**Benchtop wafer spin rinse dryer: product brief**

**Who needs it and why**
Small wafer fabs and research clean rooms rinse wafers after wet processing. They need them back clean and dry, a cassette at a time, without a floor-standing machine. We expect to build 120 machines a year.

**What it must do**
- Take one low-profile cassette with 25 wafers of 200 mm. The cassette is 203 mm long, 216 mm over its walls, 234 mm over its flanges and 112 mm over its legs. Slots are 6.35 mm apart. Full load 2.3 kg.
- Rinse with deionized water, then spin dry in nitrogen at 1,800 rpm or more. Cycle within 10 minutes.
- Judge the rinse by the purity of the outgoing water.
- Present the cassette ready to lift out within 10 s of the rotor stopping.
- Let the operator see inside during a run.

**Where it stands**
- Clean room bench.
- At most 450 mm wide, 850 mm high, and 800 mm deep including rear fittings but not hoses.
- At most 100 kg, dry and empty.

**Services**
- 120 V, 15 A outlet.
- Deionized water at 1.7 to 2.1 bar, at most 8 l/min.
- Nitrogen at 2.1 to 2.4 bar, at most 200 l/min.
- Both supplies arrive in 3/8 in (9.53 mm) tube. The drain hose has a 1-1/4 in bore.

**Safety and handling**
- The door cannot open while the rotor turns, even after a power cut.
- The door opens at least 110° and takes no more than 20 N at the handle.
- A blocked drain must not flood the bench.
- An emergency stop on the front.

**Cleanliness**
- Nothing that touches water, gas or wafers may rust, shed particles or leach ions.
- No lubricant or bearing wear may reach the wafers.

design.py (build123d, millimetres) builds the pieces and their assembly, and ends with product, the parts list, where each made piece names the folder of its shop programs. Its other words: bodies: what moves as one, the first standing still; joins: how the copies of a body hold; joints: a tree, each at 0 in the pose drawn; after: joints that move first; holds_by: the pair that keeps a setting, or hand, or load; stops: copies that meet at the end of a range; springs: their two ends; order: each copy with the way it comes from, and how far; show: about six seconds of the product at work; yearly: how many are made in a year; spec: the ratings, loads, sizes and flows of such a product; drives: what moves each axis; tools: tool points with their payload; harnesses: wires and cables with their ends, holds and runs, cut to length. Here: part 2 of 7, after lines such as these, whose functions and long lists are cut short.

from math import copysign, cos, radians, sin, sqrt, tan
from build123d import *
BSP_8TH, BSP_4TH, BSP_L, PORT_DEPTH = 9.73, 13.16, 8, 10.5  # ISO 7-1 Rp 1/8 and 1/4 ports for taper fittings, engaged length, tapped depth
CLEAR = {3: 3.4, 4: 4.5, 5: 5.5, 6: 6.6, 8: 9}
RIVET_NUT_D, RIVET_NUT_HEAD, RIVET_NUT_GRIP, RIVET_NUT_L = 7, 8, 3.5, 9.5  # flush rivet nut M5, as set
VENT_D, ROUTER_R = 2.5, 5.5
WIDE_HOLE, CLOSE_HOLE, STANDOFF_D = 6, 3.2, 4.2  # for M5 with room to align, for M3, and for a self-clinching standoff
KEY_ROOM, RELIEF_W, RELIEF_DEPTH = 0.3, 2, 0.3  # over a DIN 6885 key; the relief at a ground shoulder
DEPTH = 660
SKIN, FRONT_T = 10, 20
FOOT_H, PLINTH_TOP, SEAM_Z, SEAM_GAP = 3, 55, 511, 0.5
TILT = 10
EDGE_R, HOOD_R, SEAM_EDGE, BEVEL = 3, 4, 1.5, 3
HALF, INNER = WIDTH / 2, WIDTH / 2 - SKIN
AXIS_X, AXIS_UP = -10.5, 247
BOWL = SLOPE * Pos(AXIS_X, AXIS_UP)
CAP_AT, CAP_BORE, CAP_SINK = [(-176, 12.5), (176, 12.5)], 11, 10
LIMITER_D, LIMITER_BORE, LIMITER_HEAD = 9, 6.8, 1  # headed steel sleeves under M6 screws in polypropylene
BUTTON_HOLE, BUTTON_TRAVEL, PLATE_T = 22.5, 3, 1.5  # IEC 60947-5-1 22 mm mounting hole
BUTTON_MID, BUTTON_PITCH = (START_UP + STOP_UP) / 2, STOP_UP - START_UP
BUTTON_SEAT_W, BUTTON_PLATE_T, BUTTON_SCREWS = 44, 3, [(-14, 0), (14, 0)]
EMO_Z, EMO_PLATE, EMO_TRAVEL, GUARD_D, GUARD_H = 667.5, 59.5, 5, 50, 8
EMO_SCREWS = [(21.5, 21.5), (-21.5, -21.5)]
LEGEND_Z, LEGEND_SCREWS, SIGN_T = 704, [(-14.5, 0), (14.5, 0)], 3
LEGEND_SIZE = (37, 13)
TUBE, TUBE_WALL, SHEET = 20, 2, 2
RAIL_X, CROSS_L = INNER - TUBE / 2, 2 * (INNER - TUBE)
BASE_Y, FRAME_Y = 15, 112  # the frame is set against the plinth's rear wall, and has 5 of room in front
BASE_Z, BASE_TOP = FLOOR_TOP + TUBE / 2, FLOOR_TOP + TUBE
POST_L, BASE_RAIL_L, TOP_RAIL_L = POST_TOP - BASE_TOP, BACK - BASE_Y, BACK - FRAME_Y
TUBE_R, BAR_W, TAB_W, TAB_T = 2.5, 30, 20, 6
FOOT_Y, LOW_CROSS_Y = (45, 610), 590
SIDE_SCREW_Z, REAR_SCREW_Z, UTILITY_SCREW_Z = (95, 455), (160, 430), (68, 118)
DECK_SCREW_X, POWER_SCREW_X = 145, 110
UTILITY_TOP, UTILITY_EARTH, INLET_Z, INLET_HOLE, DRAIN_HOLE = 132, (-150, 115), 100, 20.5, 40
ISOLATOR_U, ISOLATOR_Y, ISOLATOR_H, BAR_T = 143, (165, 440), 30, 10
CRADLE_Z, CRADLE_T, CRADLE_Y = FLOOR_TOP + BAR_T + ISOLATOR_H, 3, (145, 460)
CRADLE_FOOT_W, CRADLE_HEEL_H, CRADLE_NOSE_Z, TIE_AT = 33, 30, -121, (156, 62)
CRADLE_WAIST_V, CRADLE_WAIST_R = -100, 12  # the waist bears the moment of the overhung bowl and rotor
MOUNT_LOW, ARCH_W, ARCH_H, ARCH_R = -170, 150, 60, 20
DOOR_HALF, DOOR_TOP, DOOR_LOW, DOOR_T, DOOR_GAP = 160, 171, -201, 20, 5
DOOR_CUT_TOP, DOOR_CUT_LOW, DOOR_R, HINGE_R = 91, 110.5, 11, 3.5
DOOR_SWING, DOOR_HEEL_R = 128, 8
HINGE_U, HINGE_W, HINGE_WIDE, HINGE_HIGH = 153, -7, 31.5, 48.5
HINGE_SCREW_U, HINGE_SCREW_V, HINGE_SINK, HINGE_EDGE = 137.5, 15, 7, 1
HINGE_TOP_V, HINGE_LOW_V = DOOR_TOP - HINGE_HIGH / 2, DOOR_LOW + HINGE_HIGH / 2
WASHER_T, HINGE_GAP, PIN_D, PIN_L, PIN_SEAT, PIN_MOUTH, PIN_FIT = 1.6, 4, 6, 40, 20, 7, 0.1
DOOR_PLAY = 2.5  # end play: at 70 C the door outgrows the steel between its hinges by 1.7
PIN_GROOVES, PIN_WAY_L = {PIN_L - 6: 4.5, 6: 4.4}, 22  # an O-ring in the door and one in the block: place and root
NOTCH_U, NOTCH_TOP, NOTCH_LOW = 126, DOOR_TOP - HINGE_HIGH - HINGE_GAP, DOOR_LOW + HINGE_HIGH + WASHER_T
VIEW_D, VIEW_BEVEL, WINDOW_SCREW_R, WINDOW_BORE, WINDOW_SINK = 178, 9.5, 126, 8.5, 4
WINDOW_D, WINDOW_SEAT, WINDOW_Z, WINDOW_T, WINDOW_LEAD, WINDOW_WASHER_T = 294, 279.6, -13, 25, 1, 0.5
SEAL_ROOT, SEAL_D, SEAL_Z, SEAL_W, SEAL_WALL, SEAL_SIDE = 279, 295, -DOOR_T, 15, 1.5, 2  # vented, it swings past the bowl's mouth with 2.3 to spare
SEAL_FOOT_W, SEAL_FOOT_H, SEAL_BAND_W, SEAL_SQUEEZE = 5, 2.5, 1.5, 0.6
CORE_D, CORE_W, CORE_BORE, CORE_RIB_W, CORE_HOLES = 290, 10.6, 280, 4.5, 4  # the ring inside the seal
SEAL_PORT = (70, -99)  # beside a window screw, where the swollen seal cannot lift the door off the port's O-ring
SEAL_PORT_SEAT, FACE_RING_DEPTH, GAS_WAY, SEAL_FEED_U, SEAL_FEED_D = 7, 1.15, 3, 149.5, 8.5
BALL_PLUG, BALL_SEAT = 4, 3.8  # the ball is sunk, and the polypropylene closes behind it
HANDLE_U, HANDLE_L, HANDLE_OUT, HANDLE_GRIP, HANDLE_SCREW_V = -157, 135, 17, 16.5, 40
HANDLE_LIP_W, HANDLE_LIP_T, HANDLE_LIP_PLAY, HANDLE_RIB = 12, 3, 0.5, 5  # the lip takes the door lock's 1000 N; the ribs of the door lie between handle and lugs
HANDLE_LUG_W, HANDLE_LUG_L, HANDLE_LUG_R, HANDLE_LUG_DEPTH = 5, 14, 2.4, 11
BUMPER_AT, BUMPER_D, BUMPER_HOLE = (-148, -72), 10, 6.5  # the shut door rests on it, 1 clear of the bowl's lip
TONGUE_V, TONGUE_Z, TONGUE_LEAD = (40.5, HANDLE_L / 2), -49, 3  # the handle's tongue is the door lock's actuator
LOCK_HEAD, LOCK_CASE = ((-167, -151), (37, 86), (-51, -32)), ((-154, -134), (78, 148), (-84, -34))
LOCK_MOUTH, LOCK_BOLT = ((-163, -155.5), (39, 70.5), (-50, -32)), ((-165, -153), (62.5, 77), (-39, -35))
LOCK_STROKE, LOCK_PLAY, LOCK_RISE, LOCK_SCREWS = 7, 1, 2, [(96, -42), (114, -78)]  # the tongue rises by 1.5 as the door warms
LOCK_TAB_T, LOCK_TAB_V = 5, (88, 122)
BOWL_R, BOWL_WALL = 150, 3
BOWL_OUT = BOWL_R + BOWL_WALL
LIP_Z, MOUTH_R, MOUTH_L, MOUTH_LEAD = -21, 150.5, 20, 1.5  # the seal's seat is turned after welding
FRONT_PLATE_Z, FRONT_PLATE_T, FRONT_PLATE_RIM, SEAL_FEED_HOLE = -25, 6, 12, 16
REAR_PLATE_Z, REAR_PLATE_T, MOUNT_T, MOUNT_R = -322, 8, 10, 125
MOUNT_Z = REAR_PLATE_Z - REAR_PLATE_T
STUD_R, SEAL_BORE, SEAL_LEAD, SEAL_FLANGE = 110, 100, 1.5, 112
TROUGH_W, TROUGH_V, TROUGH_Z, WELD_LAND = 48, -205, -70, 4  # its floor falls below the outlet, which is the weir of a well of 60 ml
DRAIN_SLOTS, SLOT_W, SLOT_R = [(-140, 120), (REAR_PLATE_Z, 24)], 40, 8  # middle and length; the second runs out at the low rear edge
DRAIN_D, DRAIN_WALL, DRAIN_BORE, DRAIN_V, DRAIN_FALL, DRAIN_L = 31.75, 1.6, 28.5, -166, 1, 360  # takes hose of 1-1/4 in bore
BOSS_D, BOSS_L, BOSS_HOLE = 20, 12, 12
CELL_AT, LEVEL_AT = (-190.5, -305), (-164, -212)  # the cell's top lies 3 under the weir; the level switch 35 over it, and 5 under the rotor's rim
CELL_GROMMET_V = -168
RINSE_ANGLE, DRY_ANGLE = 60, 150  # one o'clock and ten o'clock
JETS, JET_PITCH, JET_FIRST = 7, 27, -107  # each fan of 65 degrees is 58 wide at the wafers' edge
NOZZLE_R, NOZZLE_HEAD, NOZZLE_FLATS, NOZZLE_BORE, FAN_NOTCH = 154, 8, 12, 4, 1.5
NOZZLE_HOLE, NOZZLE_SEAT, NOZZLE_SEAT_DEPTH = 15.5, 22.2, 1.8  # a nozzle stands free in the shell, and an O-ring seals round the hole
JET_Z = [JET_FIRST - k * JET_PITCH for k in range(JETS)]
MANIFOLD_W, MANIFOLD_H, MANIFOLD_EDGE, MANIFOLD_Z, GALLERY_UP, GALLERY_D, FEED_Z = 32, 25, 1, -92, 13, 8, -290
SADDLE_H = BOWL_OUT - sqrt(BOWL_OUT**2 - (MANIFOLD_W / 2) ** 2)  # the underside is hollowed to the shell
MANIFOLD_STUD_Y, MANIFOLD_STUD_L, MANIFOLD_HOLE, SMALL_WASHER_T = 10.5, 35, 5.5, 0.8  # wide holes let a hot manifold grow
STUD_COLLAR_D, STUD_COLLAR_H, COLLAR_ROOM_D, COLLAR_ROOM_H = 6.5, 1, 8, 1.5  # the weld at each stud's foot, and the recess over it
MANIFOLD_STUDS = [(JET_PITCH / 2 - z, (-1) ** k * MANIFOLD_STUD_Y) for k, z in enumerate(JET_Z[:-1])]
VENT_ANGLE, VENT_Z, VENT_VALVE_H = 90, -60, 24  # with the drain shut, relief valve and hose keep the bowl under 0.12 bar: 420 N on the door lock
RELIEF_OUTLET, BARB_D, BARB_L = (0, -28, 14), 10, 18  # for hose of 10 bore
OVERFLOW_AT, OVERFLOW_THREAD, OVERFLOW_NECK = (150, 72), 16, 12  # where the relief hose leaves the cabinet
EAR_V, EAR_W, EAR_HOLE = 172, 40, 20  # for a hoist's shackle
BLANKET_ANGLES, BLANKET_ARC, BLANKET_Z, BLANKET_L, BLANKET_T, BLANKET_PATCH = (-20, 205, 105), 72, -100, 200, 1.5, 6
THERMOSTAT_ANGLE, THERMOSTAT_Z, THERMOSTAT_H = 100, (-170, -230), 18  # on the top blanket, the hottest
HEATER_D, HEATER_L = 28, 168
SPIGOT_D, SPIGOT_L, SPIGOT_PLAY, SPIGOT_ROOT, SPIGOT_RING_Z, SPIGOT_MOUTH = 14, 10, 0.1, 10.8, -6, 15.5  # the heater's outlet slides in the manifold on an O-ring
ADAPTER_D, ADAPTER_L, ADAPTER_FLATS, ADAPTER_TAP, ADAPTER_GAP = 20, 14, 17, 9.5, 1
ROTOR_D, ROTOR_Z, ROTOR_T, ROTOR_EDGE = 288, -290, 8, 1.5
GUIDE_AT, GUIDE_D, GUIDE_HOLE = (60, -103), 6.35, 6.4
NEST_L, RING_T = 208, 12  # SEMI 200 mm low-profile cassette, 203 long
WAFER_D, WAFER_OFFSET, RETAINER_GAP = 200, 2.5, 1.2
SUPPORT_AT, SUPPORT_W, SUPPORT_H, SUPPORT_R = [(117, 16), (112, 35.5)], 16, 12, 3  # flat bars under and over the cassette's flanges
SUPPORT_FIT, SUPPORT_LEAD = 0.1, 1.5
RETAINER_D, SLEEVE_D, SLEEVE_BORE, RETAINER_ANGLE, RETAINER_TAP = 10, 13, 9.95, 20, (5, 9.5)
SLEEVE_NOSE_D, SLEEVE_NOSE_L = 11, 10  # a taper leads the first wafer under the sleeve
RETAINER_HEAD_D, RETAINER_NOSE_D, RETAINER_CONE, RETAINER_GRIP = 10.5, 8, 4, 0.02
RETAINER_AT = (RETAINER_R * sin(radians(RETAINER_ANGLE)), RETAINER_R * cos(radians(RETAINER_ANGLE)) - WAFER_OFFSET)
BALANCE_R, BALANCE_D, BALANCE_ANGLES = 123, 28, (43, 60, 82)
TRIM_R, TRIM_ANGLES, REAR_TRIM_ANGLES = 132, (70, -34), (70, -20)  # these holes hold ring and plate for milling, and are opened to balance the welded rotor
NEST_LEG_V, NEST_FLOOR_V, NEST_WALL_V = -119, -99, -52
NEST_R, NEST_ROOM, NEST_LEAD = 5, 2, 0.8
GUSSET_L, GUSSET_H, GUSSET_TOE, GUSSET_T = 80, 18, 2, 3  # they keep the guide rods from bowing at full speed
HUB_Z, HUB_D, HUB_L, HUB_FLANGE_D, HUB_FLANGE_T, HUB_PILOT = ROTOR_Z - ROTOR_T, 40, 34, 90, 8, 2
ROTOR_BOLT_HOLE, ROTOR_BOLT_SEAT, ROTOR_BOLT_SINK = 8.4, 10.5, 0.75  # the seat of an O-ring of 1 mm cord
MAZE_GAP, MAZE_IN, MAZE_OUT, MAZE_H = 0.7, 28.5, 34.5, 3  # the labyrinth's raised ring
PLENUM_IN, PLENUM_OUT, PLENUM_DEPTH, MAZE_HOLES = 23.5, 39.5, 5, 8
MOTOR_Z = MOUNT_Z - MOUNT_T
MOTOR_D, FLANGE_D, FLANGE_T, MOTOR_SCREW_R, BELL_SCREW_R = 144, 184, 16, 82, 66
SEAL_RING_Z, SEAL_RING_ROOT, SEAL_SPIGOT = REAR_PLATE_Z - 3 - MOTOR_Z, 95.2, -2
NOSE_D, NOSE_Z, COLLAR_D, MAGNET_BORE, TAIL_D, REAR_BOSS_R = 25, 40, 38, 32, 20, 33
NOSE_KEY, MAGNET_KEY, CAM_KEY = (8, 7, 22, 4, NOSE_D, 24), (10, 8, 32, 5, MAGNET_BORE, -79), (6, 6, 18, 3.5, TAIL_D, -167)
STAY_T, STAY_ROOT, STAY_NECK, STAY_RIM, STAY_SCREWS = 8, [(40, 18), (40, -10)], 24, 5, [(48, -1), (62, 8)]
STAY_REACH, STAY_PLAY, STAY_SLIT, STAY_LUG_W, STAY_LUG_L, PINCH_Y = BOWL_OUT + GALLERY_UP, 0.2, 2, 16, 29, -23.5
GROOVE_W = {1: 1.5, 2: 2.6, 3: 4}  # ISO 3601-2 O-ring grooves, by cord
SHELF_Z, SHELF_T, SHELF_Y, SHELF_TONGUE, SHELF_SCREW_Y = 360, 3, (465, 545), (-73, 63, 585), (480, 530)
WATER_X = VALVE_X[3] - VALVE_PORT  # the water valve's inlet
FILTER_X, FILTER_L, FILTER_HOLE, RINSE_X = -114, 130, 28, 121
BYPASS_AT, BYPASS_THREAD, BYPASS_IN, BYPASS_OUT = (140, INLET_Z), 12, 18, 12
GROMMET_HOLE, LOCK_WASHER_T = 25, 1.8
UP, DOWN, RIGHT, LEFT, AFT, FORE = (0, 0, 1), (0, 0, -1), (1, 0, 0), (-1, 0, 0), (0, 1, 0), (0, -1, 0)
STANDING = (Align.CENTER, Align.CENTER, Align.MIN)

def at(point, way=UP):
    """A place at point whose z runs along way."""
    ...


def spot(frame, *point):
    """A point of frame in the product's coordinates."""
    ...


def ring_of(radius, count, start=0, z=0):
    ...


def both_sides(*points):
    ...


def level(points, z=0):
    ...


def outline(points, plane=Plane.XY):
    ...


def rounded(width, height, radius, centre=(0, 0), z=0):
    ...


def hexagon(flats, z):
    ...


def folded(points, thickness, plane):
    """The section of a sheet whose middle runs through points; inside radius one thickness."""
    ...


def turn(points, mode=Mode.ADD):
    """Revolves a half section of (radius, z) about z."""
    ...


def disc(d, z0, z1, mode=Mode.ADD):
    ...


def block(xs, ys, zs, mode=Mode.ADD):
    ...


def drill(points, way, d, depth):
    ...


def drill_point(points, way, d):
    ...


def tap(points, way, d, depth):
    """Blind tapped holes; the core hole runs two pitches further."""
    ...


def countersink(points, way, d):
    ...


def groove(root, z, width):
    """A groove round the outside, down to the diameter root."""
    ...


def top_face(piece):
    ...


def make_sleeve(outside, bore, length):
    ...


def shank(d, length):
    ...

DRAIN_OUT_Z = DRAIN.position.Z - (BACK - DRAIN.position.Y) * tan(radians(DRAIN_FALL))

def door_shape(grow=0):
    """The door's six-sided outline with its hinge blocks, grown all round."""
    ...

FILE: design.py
def make_legend_plate():
    with BuildPart() as piece:
        extrude(rounded(*LEGEND_SIZE, 0.5), SIGN_T)
        drill(level(LEGEND_SCREWS), UP, CLOSE_HOLE, SIGN_T)
    return piece.part


def make_emergency_plate():
    with BuildPart() as piece:
        extrude(rounded(EMO_PLATE, EMO_PLATE, 1), PLATE_T)
        disc(BUTTON_HOLE, 0, PLATE_T, Mode.SUBTRACT)
        drill(level(EMO_SCREWS), UP, CLEAR[3], PLATE_T)
    return piece.part


def make_guard_ring():
    return make_sleeve(GUARD_D, GUARD_D - 2 * PLATE_T, GUARD_H)


def make_button_plate():
    with BuildPart() as piece:
        with BuildSketch():
            SlotCenterToCenter(BUTTON_PITCH, BUTTON_SEAT_W - 1, rotation=90)
        extrude(amount=-BUTTON_PLATE_T)
        drill([(0, side * BUTTON_PITCH / 2, 0) for side in (-1, 1)], DOWN, BUTTON_HOLE, BUTTON_PLATE_T)
        drill(level(BUTTON_SCREWS), DOWN, CLEAR[3], BUTTON_PLATE_T)
    return piece.part


def make_button_body():
    """22 mm operator with its contact block; the panel's face is z = 0."""
    with BuildPart() as piece:
        turn([(0, -36), (10, -36), (10, -14), (11, -14), (11, 0), (13.2, 0), (13.2, 9), (12.2, 10), (10.6, 10), (10.6, 0), (0, 0)])
        for x in (-5, 5):
            block((x - 0.4, x + 0.4), (-2.4, 2.4), (-44, -36))
    return piece.part


def make_button_cap():
    with BuildPart() as piece:
        disc(21, BUTTON_TRAVEL, 10.5)
        fillet(top_face(piece).edges(), 1)
    return piece.part


def make_mushroom():
    with BuildPart() as piece:
        turn([(0, EMO_TRAVEL), (10.5, EMO_TRAVEL), (10.5, 17), (19, 19), (19, 29), (0, 29)])
        fillet(top_face(piece).edges(), 4)
    return piece.part


def make_foot():
    with BuildPart() as piece:
        turn([(0, FOOT_H), (14, FOOT_H), (15, 0), *shank(5, 20)])
    return piece.part


# ================================================================ frame: welded square tube
def square_tube(plane, length):
    with BuildSketch(plane) as section:
        RectangleRounded(TUBE, TUBE, TUBE_R)
        RectangleRounded(TUBE - 2 * TUBE_WALL, TUBE - 2 * TUBE_WALL, TUBE_R - TUBE_WALL, mode=Mode.SUBTRACT)
    extrude(section.sketch, length)


def nut_seats(points, way):
    """Countersunk holes for rivet nuts, through one wall."""
    with Locations(*[at(p, -Vector(way)) for p in points]):
        CounterSinkHole(RIVET_NUT_D / 2, RIVET_NUT_HEAD / 2, TUBE / 2, 90)


def make_base_rail():
    with BuildPart() as piece:
        square_tube(Plane.ZX, BASE_RAIL_L)
        nut_seats([(0, y - BASE_Y, -TUBE / 2) for y in FOOT_Y], UP)
    return piece.part


def make_top_rail():
    with BuildPart() as piece:
        square_tube(Plane.ZX, TOP_RAIL_L)
        for side in (-1, 1):  # one rail serves left and right
            nut_seats([(side * TUBE / 2, y - FRAME_Y, 0) for y in SHELF_SCREW_Y], (-side, 0, 0))
    return piece.part


def make_front_post():
    with BuildPart() as piece:
        square_tube(Plane.XY, POST_L)
        nut_seats([(0, -TUBE / 2, z - BASE_TOP) for z in SIDE_SCREW_Z], AFT)
    return piece.part


def make_rear_post():
    with BuildPart() as piece:
        square_tube(Plane.XY, POST_L)
        for side in (-1, 1):  # one post serves left and right
            nut_seats([(side * TUBE / 2, 0, z - BASE_TOP) for z in SIDE_SCREW_Z], (-side, 0, 0))
        nut_seats([(0, TUBE / 2, z - BASE_TOP) for z in REAR_SCREW_Z + UTILITY_SCREW_Z], FORE)
    return piece.part


def make_cross_tube():
    with BuildPart() as piece:
        square_tube(Plane.YZ.offset(-CROSS_L / 2), CROSS_L)
        nut_seats(level(both_sides((DECK_SCREW_X, 0)), TUBE / 2), DOWN)
        nut_seats(level(both_sides((POWER_SCREW_X, TUBE / 2))), FORE)
    return piece.part


def make_isolator_bar():
    with BuildPart() as piece:
        block((-CROSS_L / 2, CROSS_L / 2), (-BAR_W / 2, BAR_W / 2), (0, BAR_T))
        drill([(AXIS_X + side * ISOLATOR_U, 0, 0) for side in (-1, 1)], UP, 8, BAR_T)
    return piece.part


def make_panel_tab():
    """Flat bar behind the front panel's screw, mitred to stand on the base rail."""
    foot = [((BASE_TOP - PLINTH_TOP + (FRONT_T + t) * sin(radians(TILT))) / cos(radians(TILT)) - CAP_AT[0][1], -t) for t in (TAB_T, 0)]
    with BuildPart() as piece:
        extrude(outline([(TAB_W / 2, 0), (TAB_W / 2, -TAB_T), *foot], Plane.YZ), TAB_W / 2, both=True)
        disc(6, -TAB_T, 0, Mode.SUBTRACT)
    return piece.part


def make_isolator():
    with BuildPart() as piece:
        turn([(0, ISOLATOR_H + 15), (4, ISOLATOR_H + 15), (4, ISOLATOR_H), (15, ISOLATOR_H), (15, 0), *shank(8, BAR_T - 1)])
    return piece.part


UTILITY_SCREWS = both_sides(*[(RAIL_X, z) for z in UTILITY_SCREW_Z])
INLETS = [(WATER_X, INLET_Z), (FILTER_X, INLET_Z)]


def make_utility_plate():
    with BuildPart() as piece:
        block((1 - INNER, INNER - 1), (PLINTH_TOP + 1, UTILITY_TOP), (-SHEET, 0))
        drill(level(UTILITY_SCREWS), DOWN, WIDE_HOLE, SHEET)
        drill(level(INLETS), DOWN, INLET_HOLE, SHEET)
        drill(level([BYPASS_AT]), DOWN, BYPASS_THREAD + 0.4, SHEET)
        drill(level([OVERFLOW_AT]), DOWN, OVERFLOW_THREAD + 0.4, SHEET)
        drill(level([UTILITY_EARTH]), DOWN, CLEAR[4], SHEET)
        with BuildSketch():
            with Locations((AXIS_X, 0)):
                SlotCenterToCenter(2 * DRAIN_OUT_Z, DRAIN_HOLE, rotation=90)
        extrude(amount=-SHEET, mode=Mode.SUBTRACT)
    return piece.part


# ================================================================ door
def make_door():
    with BuildPart() as piece:
        with BuildSketch() as face:
            add(door_shape())
            with Locations((NOTCH_U, NOTCH_TOP)):
                RectangleRounded(DOOR_HALF, DOOR_HALF, ROUTER_R, align=Align.MIN, mode=Mode.SUBTRACT)
            with Locations((NOTCH_U, NOTCH_LOW)):
                RectangleRounded(DOOR_HALF, DOOR_HALF, ROUTER_R, align=(Align.MIN, Align.MAX), mode=Mode.SUBTRACT)
            with Locations((HANDLE_U, 0)):  # the handle's seat
                RectangleRounded(DOOR_HALF, HANDLE_L + 2 * ROUTER_R, ROUTER_R, align=(Align.MAX, Align.CENTER), mode=Mode.SUBTRACT)
        extrude(amount=-DOOR_T)
        fillet(piece.edges().group_by(Axis.Z)[0].sort_by(Axis.X)[-1], DOOR_HEEL_R)  # clears the bowl's lip as it swings
        chamfer(top_face(piece).edges(), SEAM_EDGE)
        turn([(0, 0), (VIEW_D / 2 + VIEW_BEVEL, 0), (VIEW_D / 2, -VIEW_BEVEL), (VIEW_D / 2, WINDOW_Z), (WINDOW_SEAT / 2, WINDOW_Z),
              (WINDOW_SEAT / 2, -DOOR_T), (0, -DOOR_T)], Mode.SUBTRACT)
        drill(ring_of(WINDOW_SCREW_R, 6), DOWN, CLEAR[4], DOOR_T)
        drill(ring_of(WINDOW_SCREW_R, 6), DOWN, WINDOW_BORE, WINDOW_SINK + WINDOW_WASHER_T)
        handle_lip(HANDLE_LIP_PLAY, Mode.SUBTRACT)
        drill([(HANDLE_U, side * HANDLE_SCREW_V, HINGE_W) for side in (-1, 1)], RIGHT, CLEAR[4], HANDLE_RIB + 1)
        # pin bores, and the seal's gas way from the lower pin to the window
        drill([(HINGE_U, NOTCH_TOP, HINGE_W)], FORE, PIN_D + PIN_FIT, PIN_L - PIN_SEAT - HINGE_GAP + DOOR_PLAY)  # its floor keeps the door from lifting off
        drill([(HINGE_U, NOTCH_LOW, HINGE_W)], AFT, PIN_D, PIN_L - PIN_SEAT)
        countersink([(HINGE_U, NOTCH_LOW, HINGE_W)], AFT, PIN_MOUTH)
        drill_point([(HINGE_U, NOTCH_LOW + PIN_L - PIN_SEAT, HINGE_W)], AFT, PIN_D - 0.2)
        drill([(HINGE_U, NOTCH_LOW, HINGE_W)], AFT, GAS_WAY, SEAL_PORT[1] - NOTCH_LOW + 3)
        drill([(DOOR_HALF, SEAL_PORT[1], HINGE_W)], LEFT, GAS_WAY, DOOR_HALF - SEAL_PORT[0] + 3)
        drill([(DOOR_HALF, SEAL_PORT[1], HINGE_W)], LEFT, BALL_SEAT, BALL_PLUG + 0.5)
        drill([(*SEAL_PORT, HINGE_W)], DOWN, GAS_WAY, DOOR_T)
    return piece.part


def make_window():
    """The seal is pushed over its spigot against the rim; the door's back then closes the groove."""
    rim, root, flank = WINDOW_D / 2, SEAL_ROOT / 2, SEAL_Z - WINDOW_Z
    with BuildPart() as piece:
        turn([(0, 0), (root - WINDOW_LEAD, 0), (root, -3 * WINDOW_LEAD), (root, flank - SEAL_W), (rim, flank - SEAL_W),
              (rim, 1.5 - WINDOW_T), (rim - 1.5, -WINDOW_T), (0, -WINDOW_T)])
        tap(ring_of(WINDOW_SCREW_R, 6), DOWN, 4, 13)
        drill([(*SEAL_PORT, 0)], DOWN, SEAL_PORT_SEAT, FACE_RING_DEPTH)
        drill([(*SEAL_PORT, 0)], DOWN, GAS_WAY, SEAL_W / 2 - flank + 2)
        drill([(*SEAL_PORT, flank - SEAL_W / 2)], (*SEAL_PORT, 0), VENT_D, 20)
    return piece.part


def make_door_seal():
    """A tyre of 50 Shore A, buttoned over its core. Its feet are squeezed between core and window and never move; 0.7 bar stretches its crown to the bowl. Drawn vented."""
    root, crown, wall, foot = SEAL_ROOT / 2, SEAL_D / 2, SEAL_WALL, SEAL_FOOT_W
    with BuildPart() as piece:
        half = [(crown, 0), (root, 0), (root, 2 * SEAL_BAND_W - foot), (root - SEAL_SQUEEZE, SEAL_BAND_W - foot), (root - SEAL_SQUEEZE, -foot),
                (root + SEAL_FOOT_H, -foot), (root + SEAL_FOOT_H, -SEAL_SIDE), (crown - wall, -SEAL_SIDE)]
        turn(half + [(radius, -SEAL_W - z) for radius, z in reversed(half)])
        under, over = piece.edges().filter_by(GeomType.CIRCLE).group_by(SortBy.RADIUS)[-2:]
        fillet(under + over, wall)
    return piece.part


def make_seal_core():
    """The origin lies in its middle. The rib keeps the seal's feet apart, and the gas passes through it."""
    with BuildPart() as piece:
        disc(CORE_D, -CORE_W / 2, CORE_W / 2)
        disc(SEAL_ROOT + 2 * SEAL_FOOT_H, -CORE_W / 2, CORE_W / 2, Mode.SUBTRACT)
        chamfer(piece.edges().filter_by(GeomType.CIRCLE), 0.4)
        disc(CORE_D, -CORE_RIB_W / 2, CORE_RIB_W / 2)
        disc(CORE_BORE, -CORE_W / 2, CORE_W / 2, Mode.SUBTRACT)
        with PolarLocations(CORE_D / 2, CORE_HOLES, 45):
            Cylinder(VENT_D / 2, 2 * (CORE_D - CORE_BORE), rotation=(0, 90, 0), mode=Mode.SUBTRACT)
    return piece.part


def make_handle():
    web, grip = HANDLE_U - SHEET / 2, HANDLE_OUT - SHEET / 2
    (low, top), (across, (tip, _), (behind, before)) = TONGUE_V, LOCK_BOLT
    with BuildPart() as piece:
        extrude(folded([(web, 2 - DOOR_T), (web, grip), (HANDLE_U - SHEET + HANDLE_GRIP, grip)], SHEET, Plane.XZ), HANDLE_L / 2, both=True)
        fillet(piece.edges().filter_by(Axis.Z).group_by(Axis.X)[-1], 5)
        # the tongue, with a lead-in and a notch for the lock's bolt
        tongue = [(low, 0), (low, TONGUE_Z + TONGUE_LEAD), (low + TONGUE_LEAD, TONGUE_Z), (top - TONGUE_LEAD, TONGUE_Z), (top, TONGUE_Z + TONGUE_LEAD), (top, 0)]
        extrude(outline(tongue, Plane.YZ.offset(HANDLE_U)), SHEET, dir=LEFT)
        block(across, (tip - LOCK_RISE, top), (behind - LOCK_PLAY, before + LOCK_PLAY), Mode.SUBTRACT)
        drill([(HANDLE_U, side * HANDLE_SCREW_V, HINGE_W) for side in (-1, 1)], LEFT, CLEAR[4], SHEET)
    return piece.part


def handle_lip(play=0, mode=Mode.ADD):
    """The lip under the handle's grip, with a lug for each screw; with play, its pocket in the door. Its outer half is waste."""
    extrude(rounded(2 * (HANDLE_LIP_W + play), HANDLE_L + 2 * play, ROUTER_R, (HANDLE_U, 0)), -HANDLE_LIP_T, mode=mode)
    for side in (-1, 1):
        middle = (HANDLE_U + HANDLE_RIB + (HANDLE_LUG_W + play) / 2, side * HANDLE_SCREW_V)
        extrude(rounded(HANDLE_LUG_W + play, HANDLE_LUG_L + 2 * play, HANDLE_LUG_R, middle), -HANDLE_LUG_DEPTH - play, mode=mode)


def make_handle_lip():
    """Welded to the handle; the door's front bears on it when the lock holds."""
    with BuildPart() as piece:
        handle_lip()
        block((HANDLE_U - 2 * HANDLE_LIP_W, HANDLE_U), (-HANDLE_L, HANDLE_L), (-DOOR_T, DOOR_T), Mode.SUBTRACT)
        drill([(HANDLE_U, side * HANDLE_SCREW_V, HINGE_W) for side in (-1, 1)], RIGHT, 4, HANDLE_LIP_W)
    return piece.part


def make_hinge_block(way):
    """way: 1 upper, -1 lower. The origin lies on the face, over the pin, at half height."""
    inner, outer, end = DOOR_HALF - HINGE_WIDE - HINGE_U, DOOR_HALF - HINGE_U, HINGE_HIGH / 2
    screws = [(HINGE_SCREW_U - HINGE_U, side * HINGE_SCREW_V, 0) for side in (-1, 1)]
    with BuildPart() as piece:
        block((inner, outer), (-end, end), (FRONT_PLATE_Z, 0))
        fillet(piece.edges().filter_by(Axis.Z).sort_by(Axis((0, 0, 0), (1, 1, 0)))[-1], DOOR_R)
        fillet(piece.edges().filter_by(Axis.Z).sort_by(Axis((0, 0, 0), (1, 1, 0)))[0], HINGE_R)
        chamfer(top_face(piece).edges(), HINGE_EDGE)
        drill(screws, DOWN, LIMITER_D, -FRONT_PLATE_Z)
        drill(screws, DOWN, CAP_BORE, HINGE_SINK + LIMITER_HEAD)
        drill([(0, -end, HINGE_W)], AFT, PIN_D - PIN_FIT, PIN_SEAT)
        if way < 0:  # the seal's gas comes in from behind
            countersink([(0, -end, HINGE_W)], AFT, PIN_MOUTH)
            drill([(0, -end, HINGE_W)], AFT, GAS_WAY, end + 3)
            tap([(SEAL_FEED_U - HINGE_U, 0, FRONT_PLATE_Z)], UP, BSP_8TH, PORT_DEPTH)
            drill([(SEAL_FEED_U - HINGE_U, 0, FRONT_PLATE_Z)], UP, SEAL_FEED_D, HINGE_W - FRONT_PLATE_Z + GAS_WAY / 2 + 0.5)
            mirror(about=Plane.XZ, mode=Mode.REPLACE)
    return piece.part


def make_upper_hinge_block():
    return make_hinge_block(1)


def make_lower_hinge_block():
    return make_hinge_block(-1)


def make_hollow_hinge_pin():
    """Pressed into the hinge block; the door turns on its other half."""
    bore, tight, free = VENT_D / 2, PIN_D / 2 - 0.01, (PIN_D - PIN_FIT) / 2
    with BuildPart() as piece:
        turn([(bore, 0), (tight - 0.4, 0), (tight, 1), (tight, PIN_SEAT), (free, PIN_SEAT + 0.5), (free, PIN_L - 1), (free - 0.4, PIN_L), (bore, PIN_L)])
        for z, root in PIN_GROOVES.items():
            groove(root, z, GROOVE_W[1])
        disc(GAS_WAY, 0, PIN_WAY_L, Mode.SUBTRACT)
    return piece.part


def make_switch_tab():
    face = LOCK_CASE[0][1]
    with BuildPart() as piece:
        block((face, face + LOCK_TAB_T), LOCK_TAB_V, (LOCK_CASE[2][0], FRONT_PLATE_Z - FRONT_PLATE_T))
        drill([(face, v, w) for v, w in LOCK_SCREWS], RIGHT, 4, LOCK_TAB_T)
    return piece.part


def make_door_lock():
    """A spring shoots the bolt and the solenoid draws it. The contacts close only when the bolt stands in the tongue's notch."""
    (left, right), (tip, tail), (behind, before) = LOCK_BOLT
    (outer, inner), (_, top), deep = LOCK_CASE
    with BuildPart() as piece:
        block(*LOCK_HEAD)
        block(*LOCK_CASE)
        block(*LOCK_MOUTH, Mode.SUBTRACT)
        block((left - 0.1, right + 0.1), (tip, tail + LOCK_STROKE), (behind - 0.1, before + 0.1), Mode.SUBTRACT)
        drill([(outer, v, w) for v, w in LOCK_SCREWS], RIGHT, CLEAR[4], inner - outer)
        drill([(outer, top - 12, sum(deep) / 2)], RIGHT, 8, 3)  # the release for a key, behind the left panel
    return piece.part


def make_lock_bolt():
    (left, right), (tip, tail), (behind, before) = LOCK_BOLT
    with BuildPart() as piece:
        shape = [(tip, behind), (tail, behind), (tail, before), (tip + TONGUE_LEAD, before), (tip, before - TONGUE_LEAD)]
        extrude(outline(shape, Plane.YZ.offset(left)), right - left, dir=RIGHT)
    return piece.part


def make_bumper():
    with BuildPart() as piece:
        disc(BUMPER_D, 0, -DOOR_T - FRONT_PLATE_Z)
        fillet(top_face(piece).edges(), 1)
        disc(BUMPER_HOLE + 0.3, -FRONT_PLATE_T, 0)
    return piece.part


# ================================================================ bowl: welded and electropolished
def clock(angle, radius, z):
    """A place on the bowl whose z points outward and whose x points to the rear."""
    return Rot(0, 0, angle) * Location((radius, 0, z), (0, 90, 0))


MOUTH = [(BOWL_R, LIP_Z - MOUTH_L - MOUTH_LEAD), (MOUTH_R, LIP_Z - MOUTH_L), (MOUTH_R, LIP_Z - 2 * MOUTH_LEAD), (MOUTH_R + MOUTH_LEAD, LIP_Z)]


def make_bowl_shell():
    with BuildPart() as piece:
        turn([*MOUTH, (BOWL_OUT, LIP_Z), (BOWL_OUT, REAR_PLATE_Z), (BOWL_R, REAR_PLATE_Z)])
        with Locations(clock(VENT_ANGLE, BOWL_R, VENT_Z)):
            Cylinder(BOSS_HOLE / 2, 4 * BOWL_WALL, mode=Mode.SUBTRACT)
        with Locations(*[clock(angle, BOWL_R, z) for angle in (RINSE_ANGLE, DRY_ANGLE) for z in JET_Z]):
            Cylinder(NOZZLE_HOLE / 2, 4 * BOWL_WALL, mode=Mode.SUBTRACT)
        with BuildSketch(Plane.XZ):
            for z, length in DRAIN_SLOTS:
                with Locations((0, z)):
                    RectangleRounded(SLOT_W, length, SLOT_R)
        extrude(amount=BOWL_OUT + 1, mode=Mode.SUBTRACT)
    return piece.part


HINGE_SCREWS = [(HINGE_SCREW_U, v + side * HINGE_SCREW_V) for v in (HINGE_TOP_V, HINGE_LOW_V) for side in (-1, 1)]


def make_bowl_front_plate():
    with BuildPart() as piece:
        extrude(door_shape(FRONT_PLATE_RIM), -FRONT_PLATE_T)
        disc(2 * BOWL_OUT + 0.2, -FRONT_PLATE_T, 0, Mode.SUBTRACT)
        drill(level(HINGE_SCREWS), DOWN, 6, FRONT_PLATE_T)
        drill([(SEAL_FEED_U, HINGE_LOW_V, 0)], DOWN, SEAL_FEED_HOLE, FRONT_PLATE_T)
        drill(level([BUMPER_AT]), DOWN, BUMPER_HOLE, FRONT_PLATE_T)
        across, along, _ = LOCK_MOUTH
        extrude(rounded(across[1] - across[0], along[1] - along[0], 1, (sum(across) / 2, sum(along) / 2)), -FRONT_PLATE_T, mode=Mode.SUBTRACT)
    return piece.part


def make_bowl_rear_plate():
    with BuildPart() as piece:
        disc(2 * BOWL_OUT, -REAR_PLATE_T, 0)
        extrude(rounded(TROUGH_W + 2 * WELD_LAND, 2 * (WELD_LAND - TROUGH_V - BOWL_R), 2 * WELD_LAND, (0, -BOWL_R)), -REAR_PLATE_T)
        with BuildSketch():
            with Locations((0, BOWL_R)):
                SlotCenterToCenter(2 * (EAR_V - BOWL_R), EAR_W, rotation=90)
        extrude(amount=-REAR_PLATE_T)
        drill([(0, EAR_V, 0)], DOWN, EAR_HOLE, REAR_PLATE_T)
        turn([(0, 0), (SEAL_BORE / 2, 0), (SEAL_BORE / 2, SEAL_LEAD - REAR_PLATE_T), (SEAL_BORE / 2 + SEAL_LEAD, -REAR_PLATE_T), (0, -REAR_PLATE_T)], Mode.SUBTRACT)
        drill([(0, DRAIN_V, 0)], DOWN, DRAIN_BORE, REAR_PLATE_T)
    return piece.part


def make_drain_trough():
    side, floor = (TROUGH_W - SHEET) / 2, TROUGH_V + SHEET / 2
    lip = -sqrt(BOWL_OUT**2 - (TROUGH_W / 2 - SHEET) ** 2)
    with BuildPart() as piece:
        extrude(folded([(-side, lip), (-side, floor), (side, floor), (side, lip)], SHEET, Plane.XY.offset(TROUGH_Z)), TROUGH_Z - REAR_PLATE_Z, dir=DOWN)
        drill([(0, *CELL_AT), (0, *LEVEL_AT)], RIGHT, BOSS_HOLE, TROUGH_W)
    return piece.part


def make_trough_end():
    with BuildPart() as piece:
        extrude(rounded(TROUGH_W, 2 * (-TROUGH_V - BOWL_R), 2 * SHEET, (0, -BOWL_R)), SHEET)
        disc(2 * BOWL_OUT, 0, SHEET, Mode.SUBTRACT)
    return piece.part


def make_drain_pipe():
    with BuildPart() as piece:
        disc(DRAIN_D, -10, DRAIN_L)
        disc(DRAIN_D - 2 * DRAIN_WALL, -10, DRAIN_L, Mode.SUBTRACT)
        split(bisect_by=Plane.XY.rotated((DRAIN_FALL - TILT, 0, 0)))
    return piece.part


def make_trough_boss():
    with BuildPart() as piece:
        disc(BOSS_D, 0, BOSS_L)
        chamfer(top_face(piece).edges(), 0.5)
        disc(BSP_4TH, 0, BOSS_L, Mode.SUBTRACT)
    return piece.part


def make_probe():
    with BuildPart() as piece:
        disc(8, -28, 0)
        disc(BSP_4TH, -BSP_L, 0)
        extrude(hexagon(17, 0), 8)
        disc(16, 8, 34)
    return piece.part


def make_level_switch():
    with BuildPart() as piece:
        turn([(0, -BOSS_L - 12), (4, -BOSS_L - 8), (4, 0), (0, 0)])
        disc(BSP_4TH, -BSP_L, 0)
        extrude(hexagon(17, 0), 8)
        disc(14, 8, 24)
    return piece.part


def make_spray_manifold():
    """Its saddle lies on the shell, whose crest is z = 0; x runs to the rear, from the leaning front. The rear port takes the heater's spigot or, deeper in, a plug."""
    half, end, jets = MANIFOLD_W / 2, -MOUNT_Z, [(-z, 0) for z in JET_Z]
    with BuildPart() as piece:
        block((-MANIFOLD_Z, end), (-half, half), (-2 * SADDLE_H, MANIFOLD_H))
        drill([(0, 0, -BOWL_OUT)], RIGHT, 2 * BOWL_OUT, DEPTH)
        chamfer(top_face(piece).edges().filter_by(Axis.X), MANIFOLD_EDGE)
        drill([(end, 0, GALLERY_UP)], LEFT, GALLERY_D, end + JET_FIRST + 6)
        drill([(end, 0, GALLERY_UP)], LEFT, SPIGOT_D, SPIGOT_L)
        countersink([(end, 0, GALLERY_UP)], LEFT, SPIGOT_MOUTH)
        drill_point([(end - SPIGOT_L, 0, GALLERY_UP)], LEFT, SPIGOT_D - 0.25)
        tap([(end - SPIGOT_L, 0, GALLERY_UP)], LEFT, BSP_4TH, PORT_DEPTH)
        tap([(-FEED_Z, 0, MANIFOLD_H)], DOWN, BSP_4TH, PORT_DEPTH)
        tap(level(jets), UP, BSP_8TH, PORT_DEPTH)
        drill(level(jets, NOZZLE_SEAT_DEPTH), DOWN, NOZZLE_SEAT, MANIFOLD_H)
        drill(level(MANIFOLD_STUDS), UP, MANIFOLD_HOLE, MANIFOLD_H)
        drill(level(MANIFOLD_STUDS, COLLAR_ROOM_H), DOWN, COLLAR_ROOM_D, MANIFOLD_H)
    return piece.part


def make_manifold_stud():
    """As welded on; z = 0 is the manifold's underside, and the shell falls away along y."""
    with BuildPart() as piece:
        turn([(0, -STUD_COLLAR_H), (STUD_COLLAR_D / 2, -STUD_COLLAR_H), (STUD_COLLAR_D / 2, 0), *[(r, max(-z, STUD_COLLAR_H)) for r, z in shank(4, MANIFOLD_STUD_L)]])
        with Locations((0, -MANIFOLD_STUD_Y, -BOWL_OUT)):
            Cylinder(BOWL_OUT, MANIFOLD_W, rotation=(0, 90, 0), mode=Mode.SUBTRACT)
    return piece.part


def make_nozzle(jet):
    """The notch cuts into the bore's converging end and spreads a flat fan. The taper thread is tight over more than half a turn, so the fan is set along the bowl."""
    root, bore = NOZZLE_HEAD - FAN_NOTCH, NOZZLE_BORE / 2
    with BuildPart() as piece:
        disc(BSP_8TH, -BSP_L, 0)
        extrude(hexagon(NOZZLE_FLATS, 0), NOZZLE_HEAD)
        turn([(0, root + jet), (bore, root + jet - bore), (bore, -BSP_L), (0, -BSP_L)], Mode.SUBTRACT)
        notch = [(-FAN_NOTCH / 2, NOZZLE_HEAD), (0, root), (FAN_NOTCH / 2, NOZZLE_HEAD)]
        extrude(outline(notch, Plane.YZ), NOZZLE_FLATS, both=True, mode=Mode.SUBTRACT)
    return piece.part


def make_relief_valve():
    """Drawn shut."""
    with BuildPart() as piece:
        disc(BSP_4TH, -BSP_L, 0)
        extrude(hexagon(19, 0), 6)
        disc(18, 6, VENT_VALVE_H)
        with Locations(at(RELIEF_OUTLET, AFT)):
            Cylinder(BARB_D / 2, -RELIEF_OUTLET[1], align=STANDING)
        drill([RELIEF_OUTLET], AFT, GALLERY_D, -RELIEF_OUTLET[1])
        disc(GALLERY_D, -BSP_L, 6, Mode.SUBTRACT)
    return piece.part


def make_blanket():
    with BuildPart() as piece:
        plane = Plane.XZ.rotated((0, 0, -BLANKET_ARC / 2))
        revolve(outline([(BOWL_OUT, 0), (BOWL_OUT + BLANKET_T, 0), (BOWL_OUT + BLANKET_T, -BLANKET_L), (BOWL_OUT, -BLANKET_L)], plane), Axis.Z, BLANKET_ARC)
        block((BOWL_OUT + 0.5, BOWL_OUT + BLANKET_PATCH), (-10, 10), (-BLANKET_L, 20 - BLANKET_L))  # covers the joints of its leads
    return piece.part


def make_thermostat():
    """Its leads are potted in."""
    with BuildPart() as piece:
        disc(16, 0, THERMOSTAT_H)
        fillet(top_face(piece).edges(), 2)
    return piece.part


def make_gas_heater():
    with BuildPart() as piece:
        disc(BSP_4TH, -BSP_L, 0)
        extrude(hexagon(19, 0), 10)
        disc(HEATER_D, 10, HEATER_L)
        disc(BSP_4TH, HEATER_L - BSP_L - 2, HEATER_L, Mode.SUBTRACT)
        disc(GALLERY_D, -BSP_L, HEATER_L, Mode.SUBTRACT)
    return piece.part


def make_heater_adapter():
    """Steel on steel at the heater's taper thread; z = 0 is the spigot's shoulder."""
    bore, spigot, body = GALLERY_D / 2, (SPIGOT_D - SPIGOT_PLAY) / 2, ADAPTER_D / 2
    with BuildPart() as piece:
        turn([(bore, -SPIGOT_L), (spigot - 0.5, -SPIGOT_L), (spigot, 1 - SPIGOT_L), (spigot, 0), (body, 0), (body, ADAPTER_L), (bore, ADAPTER_L)])
        groove(SPIGOT_ROOT, SPIGOT_RING_Z, GROOVE_W[2])
        tap([(0, 0, ADAPTER_L)], DOWN, BSP_4TH, ADAPTER_TAP)
        for side in (-1, 1):
            block((side * ADAPTER_FLATS / 2, side * ADAPTER_D), (-body, body), (ADAPTER_L / 2, ADAPTER_L), Mode.SUBTRACT)
    return piece.part


PINCH_AT = (STAY_REACH + STAY_LUG_W / 2, PINCH_Y, -STAY_T / 2)

def make_heater_stay():
    """A screw across the slit draws its eye shut on the heater."""
    with BuildPart() as piece:
        with BuildSketch():
            Polygon(*STAY_ROOT, (STAY_REACH, -STAY_NECK / 2), (STAY_REACH, STAY_NECK / 2), align=None)
            with Locations((STAY_REACH, 0)):
                Circle(HEATER_D / 2 + STAY_RIM)
                Rectangle(STAY_LUG_W, STAY_LUG_L, align=(Align.CENTER, Align.MAX))
                Circle((HEATER_D + STAY_PLAY) / 2, mode=Mode.SUBTRACT)
                Rectangle(STAY_SLIT, STAY_LUG_L, align=(Align.CENTER, Align.MAX), mode=Mode.SUBTRACT)
        extrude(amount=-STAY_T)
        drill(level(STAY_SCREWS), DOWN, WIDE_HOLE, STAY_T)
        drill([PINCH_AT], LEFT, CLEAR[4], STAY_LUG_W / 2)
        drill([PINCH_AT], LEFT, 4, STAY_LUG_W)
    return piece.part


# ================================================================ cradle
def make_motor_mount():
    """Cut from ground plate, within 0.1: its thickness sets the labyrinth plate's end play."""
    with BuildPart() as piece:
        disc(2 * MOUNT_R, -MOUNT_T, 0)
        block((-MOUNT_R, MOUNT_R), (MOUNT_LOW, 0), (-MOUNT_T, 0))
        extrude(rounded(ARCH_W, 2 * ARCH_H, ARCH_R, (0, MOUNT_LOW)), -MOUNT_T, mode=Mode.SUBTRACT)
        disc(SEAL_FLANGE + 1, -MOUNT_T, 0, Mode.SUBTRACT)
        drill(ring_of(STUD_R, 4, 45), DOWN, 10, MOUNT_T)
        drill(ring_of(MOTOR_SCREW_R, 4, 45), DOWN, 8, MOUNT_T)
    return piece.part


CRADLE_EARTH, CRADLE_GROMMETS = (392, 180), [tuple(spot(BOWL, 0, v, w))[1:] for v, w in ((CELL_GROMMET_V, CELL_AT[1]), LEVEL_AT)]


def make_cradle_side(side):
    """The web's inner face lies on x = 0; the foot turns outward."""
    crest = [spot(BOWL, 0, v, w) for v, w in ((0, MOTOR_Z - 14), (0, MOUNT_Z - 1), (CRADLE_WAIST_V, MOUNT_Z - 1), (CRADLE_WAIST_V, CRADLE_NOSE_Z))]
    shape = [(CRADLE_Y[0], CRADLE_Z), (CRADLE_Y[1], CRADLE_Z), (CRADLE_Y[1], CRADLE_Z + CRADLE_HEEL_H), *[(p.Y, p.Z) for p in crest[:3]], (CRADLE_Y[0], crest[3].Z)]
    mid = CRADLE_T / 2
    with BuildPart() as piece:
        extrude(folded([(mid, SHELF_Z), (mid, CRADLE_Z + mid), (CRADLE_FOOT_W, CRADLE_Z + mid)], CRADLE_T, Plane.XZ), DEPTH, dir=AFT)
        with BuildSketch(Plane.YZ) as web:
            add(outline(shape))
            fillet(web.vertices().sort_by_distance(shape[-2])[0], CRADLE_WAIST_R)
        extrude(amount=CRADLE_FOOT_W, dir=RIGHT, mode=Mode.INTERSECT)
        drill([(ISOLATOR_U - MOUNT_R, y, CRADLE_Z) for y in ISOLATOR_Y], UP, CLEAR[8], CRADLE_T)
        if side < 0:
            drill([(0, *CRADLE_EARTH)], RIGHT, CLEAR[4], CRADLE_T)
            mirror(about=Plane.YZ, mode=Mode.REPLACE)
        else:
            drill([(0, y, z) for y, z in CRADLE_GROMMETS], RIGHT, GROMMET_HOLE, CRADLE_T)
    return piece.part


def make_left_cradle_side():
    return make_cradle_side(-1)


def make_right_cradle_side():
    return make_cradle_side(1)


def make_cradle_tie():
    with BuildPart() as piece:
        Box(2 * MOUNT_R, TAB_W, TAB_T)
    return piece.part


# ================================================================ rotor
SUPPORTS, GUIDES, RETAINERS = both_sides(*SUPPORT_AT), both_sides(GUIDE_AT), both_sides(RETAINER_AT)
BALANCE_HOLES = level(both_sides(*[ring_of(BALANCE_R, 1, angle)[0][:2] for angle in BALANCE_ANGLES]))
TRIM_HOLES, REAR_TRIM_HOLES = (level(both_sides(*[ring_of(TRIM_R, 1, angle)[0][:2] for angle in angles])) for angles in (TRIM_ANGLES, REAR_TRIM_ANGLES))


def make_rotor_back_plate():
    with BuildPart() as piece:
        disc(ROTOR_D, -ROTOR_T, 0)
        chamfer(top_face(piece).edges(), ROTOR_EDGE)
        disc(ROTOR_BOLT_HOLE, -ROTOR_T, 0, Mode.SUBTRACT)
        disc(ROTOR_BOLT_SEAT, -ROTOR_BOLT_SINK, 0, Mode.SUBTRACT)
        disc(HUB_D, -ROTOR_T, HUB_PILOT + 0.2 - ROTOR_T, Mode.SUBTRACT)  # centres the hub
        with BuildSketch():
            with Locations(SUPPORTS):
                RectangleRounded(SUPPORT_W + SUPPORT_FIT, SUPPORT_H + SUPPORT_FIT, SUPPORT_R)
        extrude(amount=-ROTOR_T, mode=Mode.SUBTRACT)
        drill(REAR_TRIM_HOLES, DOWN, CLEAR[6], ROTOR_T)
        drill(level(GUIDES), DOWN, GUIDE_HOLE, ROTOR_T)
        drill(level(RETAINERS), DOWN, RETAINER_HEAD_D, ROTOR_T)
    return piece.part


def nest_opening(grow=0):
    """It passes the cassette's legs, sloping floor and walls, and the wafers above them; its two steps a side seat the supports"""
    (lower_u, lower_v), (upper_u, upper_v) = SUPPORT_AT
    leg, wide, high = GUIDE_AT[0] - GUIDE_D / 2, SUPPORT_W / 2, SUPPORT_H / 2
    half = [(leg, NEST_LEG_V), (leg, NEST_FLOOR_V), (lower_u - wide, NEST_WALL_V), (lower_u - wide, lower_v - high), (lower_u + wide, lower_v - high),
            (lower_u + wide, lower_v + high), (upper_u + wide, upper_v - high), (upper_u + wide, upper_v + high)]
    with BuildSketch() as sketch:
        add(outline(half + [(-u, v) for u, v in reversed(half)]))
        fillet(sketch.vertices().filter_by(lambda corner: corner.Y < 0), NEST_R)
        fillet(sketch.vertices().filter_by(lambda corner: corner.Y > 0), SUPPORT_R)
        with Locations((0, -WAFER_OFFSET)):
            Circle(WAFER_D / 2 + NEST_ROOM)
        if grow:
            offset(amount=grow)
    return sketch.sketch


def make_rotor_front_ring():
    with BuildPart() as piece:
        disc(ROTOR_D, 0, RING_T)
        chamfer(top_face(piece).edges(), ROTOR_EDGE)
        extrude(nest_opening(), RING_T, dir=UP, mode=Mode.SUBTRACT)
        chamfer(top_face(piece).inner_wires()[0].edges(), NEST_LEAD)
        drill(level(RETAINERS), UP, RETAINER_NOSE_D, RING_T)
        drill(BALANCE_HOLES, UP, BALANCE_D, RING_T)
        drill(TRIM_HOLES, UP, CLEAR[6], RING_T)
    return piece.part


def make_cassette_support():
    """It passes plate and ring at its full section and is welded on both their faces, so the cassette slides on one unbroken flat."""
    front, top = NEST_L + RING_T, SUPPORT_H / 2
    with BuildPart() as piece:
        extrude(rounded(SUPPORT_W, SUPPORT_H, SUPPORT_R, z=-ROTOR_T), ROTOR_T + front)
        for side in (-1, 1):
            lead_in = [(side * top, front - SUPPORT_LEAD), (side * top, front), (side * (top - SUPPORT_LEAD), front)]
            extrude(outline(lead_in, Plane.YZ), SUPPORT_W / 2, both=True, mode=Mode.SUBTRACT)
    return piece.part


def make_guide_rod():
    with BuildPart() as piece:
        disc(GUIDE_D, -ROTOR_T, NEST_L)
    return piece.part


def make_guide_rod_gusset():
    """The origin lies on the rod's axis, behind the front ring; x points outward."""
    heel = GUIDE_D / 2
    with BuildPart() as piece:
        shape = [(heel, 0), (heel + GUSSET_H, 0), (heel + GUSSET_H, -GUSSET_TOE), (heel + GUSSET_TOE, -GUSSET_L), (heel, -GUSSET_L)]
        extrude(outline(shape, Plane.XZ), GUSSET_T / 2, both=True)
    return piece.part


def make_retaining_rod():
    """Pressed from behind through plate, sleeve and ring until it is flush. The screw in its nose only keeps it from creeping back."""
    head, body, nose, front = (RETAINER_HEAD_D + RETAINER_GRIP) / 2, RETAINER_D / 2, (RETAINER_NOSE_D + RETAINER_GRIP) / 2, NEST_L + RING_T
    with BuildPart() as piece:
        turn([(0, -ROTOR_T), (head, -ROTOR_T), (head, 0), (body, 0), (body, NEST_L - RETAINER_CONE), (nose, NEST_L), (nose, front - 1), (nose - 0.3, front), (0, front)])
        tap([(0, 0, front)], DOWN, *RETAINER_TAP)
    return piece.part


def make_retainer_sleeve():
    bore, outside = SLEEVE_BORE / 2, SLEEVE_D / 2
    with BuildPart() as piece:
        turn([(bore, 0), (outside, 0), (outside, NEST_L - SLEEVE_NOSE_L), (SLEEVE_NOSE_D / 2, NEST_L), (bore, NEST_L)])
    return piece.part


def keyway(key, z0, z1):
    width, high, length, sunk, shaft, z = key
    block((-width / 2, width / 2), (0, shaft / 2 - sunk + high + KEY_ROOM), (z0, z1), Mode.SUBTRACT)


def make_rotor_hub():
    back, rim, inner, outer, pilot = -HUB_FLANGE_T, HUB_FLANGE_D / 2, MAZE_IN - MAZE_GAP, MAZE_OUT + MAZE_GAP, HUB_D / 2 - 0.025
    with BuildPart() as piece:
        turn([(NOSE_D / 2, HUB_PILOT), (pilot - 0.5, HUB_PILOT), (pilot, HUB_PILOT - 0.5), (pilot, 0), (rim, 0), (rim, back + 0.5), (rim - 0.5, back), (outer, back),
              (outer, back + MAZE_H), (inner, back + MAZE_H), (inner, back), (HUB_D / 2, back), (HUB_D / 2, 1 - HUB_L), (HUB_D / 2 - 1, -HUB_L),
              (NOSE_D / 2 + 0.5, -HUB_L), (NOSE_D / 2, 0.5 - HUB_L)])
        keyway(NOSE_KEY, -HUB_L, HUB_PILOT)
    return piece.part


def make_labyrinth_plate():
    """In MOTOR. Nitrogen passes from the plenum in its back through two circles of holes, either side of the raised ring."""
    face, bore, rim, step = HUB_Z - HUB_FLANGE_T - MAZE_GAP - MOTOR_Z, HUB_D / 2 + MAZE_GAP, SEAL_BORE / 2 - 0.1, SEAL_FLANGE / 2 - 0.1
    floor = SEAL_SPIGOT + PLENUM_DEPTH
    with BuildPart() as piece:
        turn([(bore, face), (MAZE_IN, face), (MAZE_IN, face + MAZE_H), (MAZE_OUT, face + MAZE_H), (MAZE_OUT, face), (rim - 1.5, face), (rim, face - 3),
              (rim, MOUNT_T), (step, MOUNT_T), (step, SEAL_SPIGOT + 0.5), (step - 0.5, SEAL_SPIGOT), (PLENUM_OUT, SEAL_SPIGOT), (PLENUM_OUT, floor),
              (PLENUM_IN, floor), (PLENUM_IN, SEAL_SPIGOT), (bore, SEAL_SPIGOT)])
        groove(SEAL_RING_ROOT, SEAL_RING_Z, GROOVE_W[3])
        drill(ring_of(MAZE_IN - GAS_WAY, MAZE_HOLES, z=face) + ring_of(MAZE_OUT + GAS_WAY, MAZE_HOLES, z=face), DOWN, GAS_WAY, face)
    return piece.part
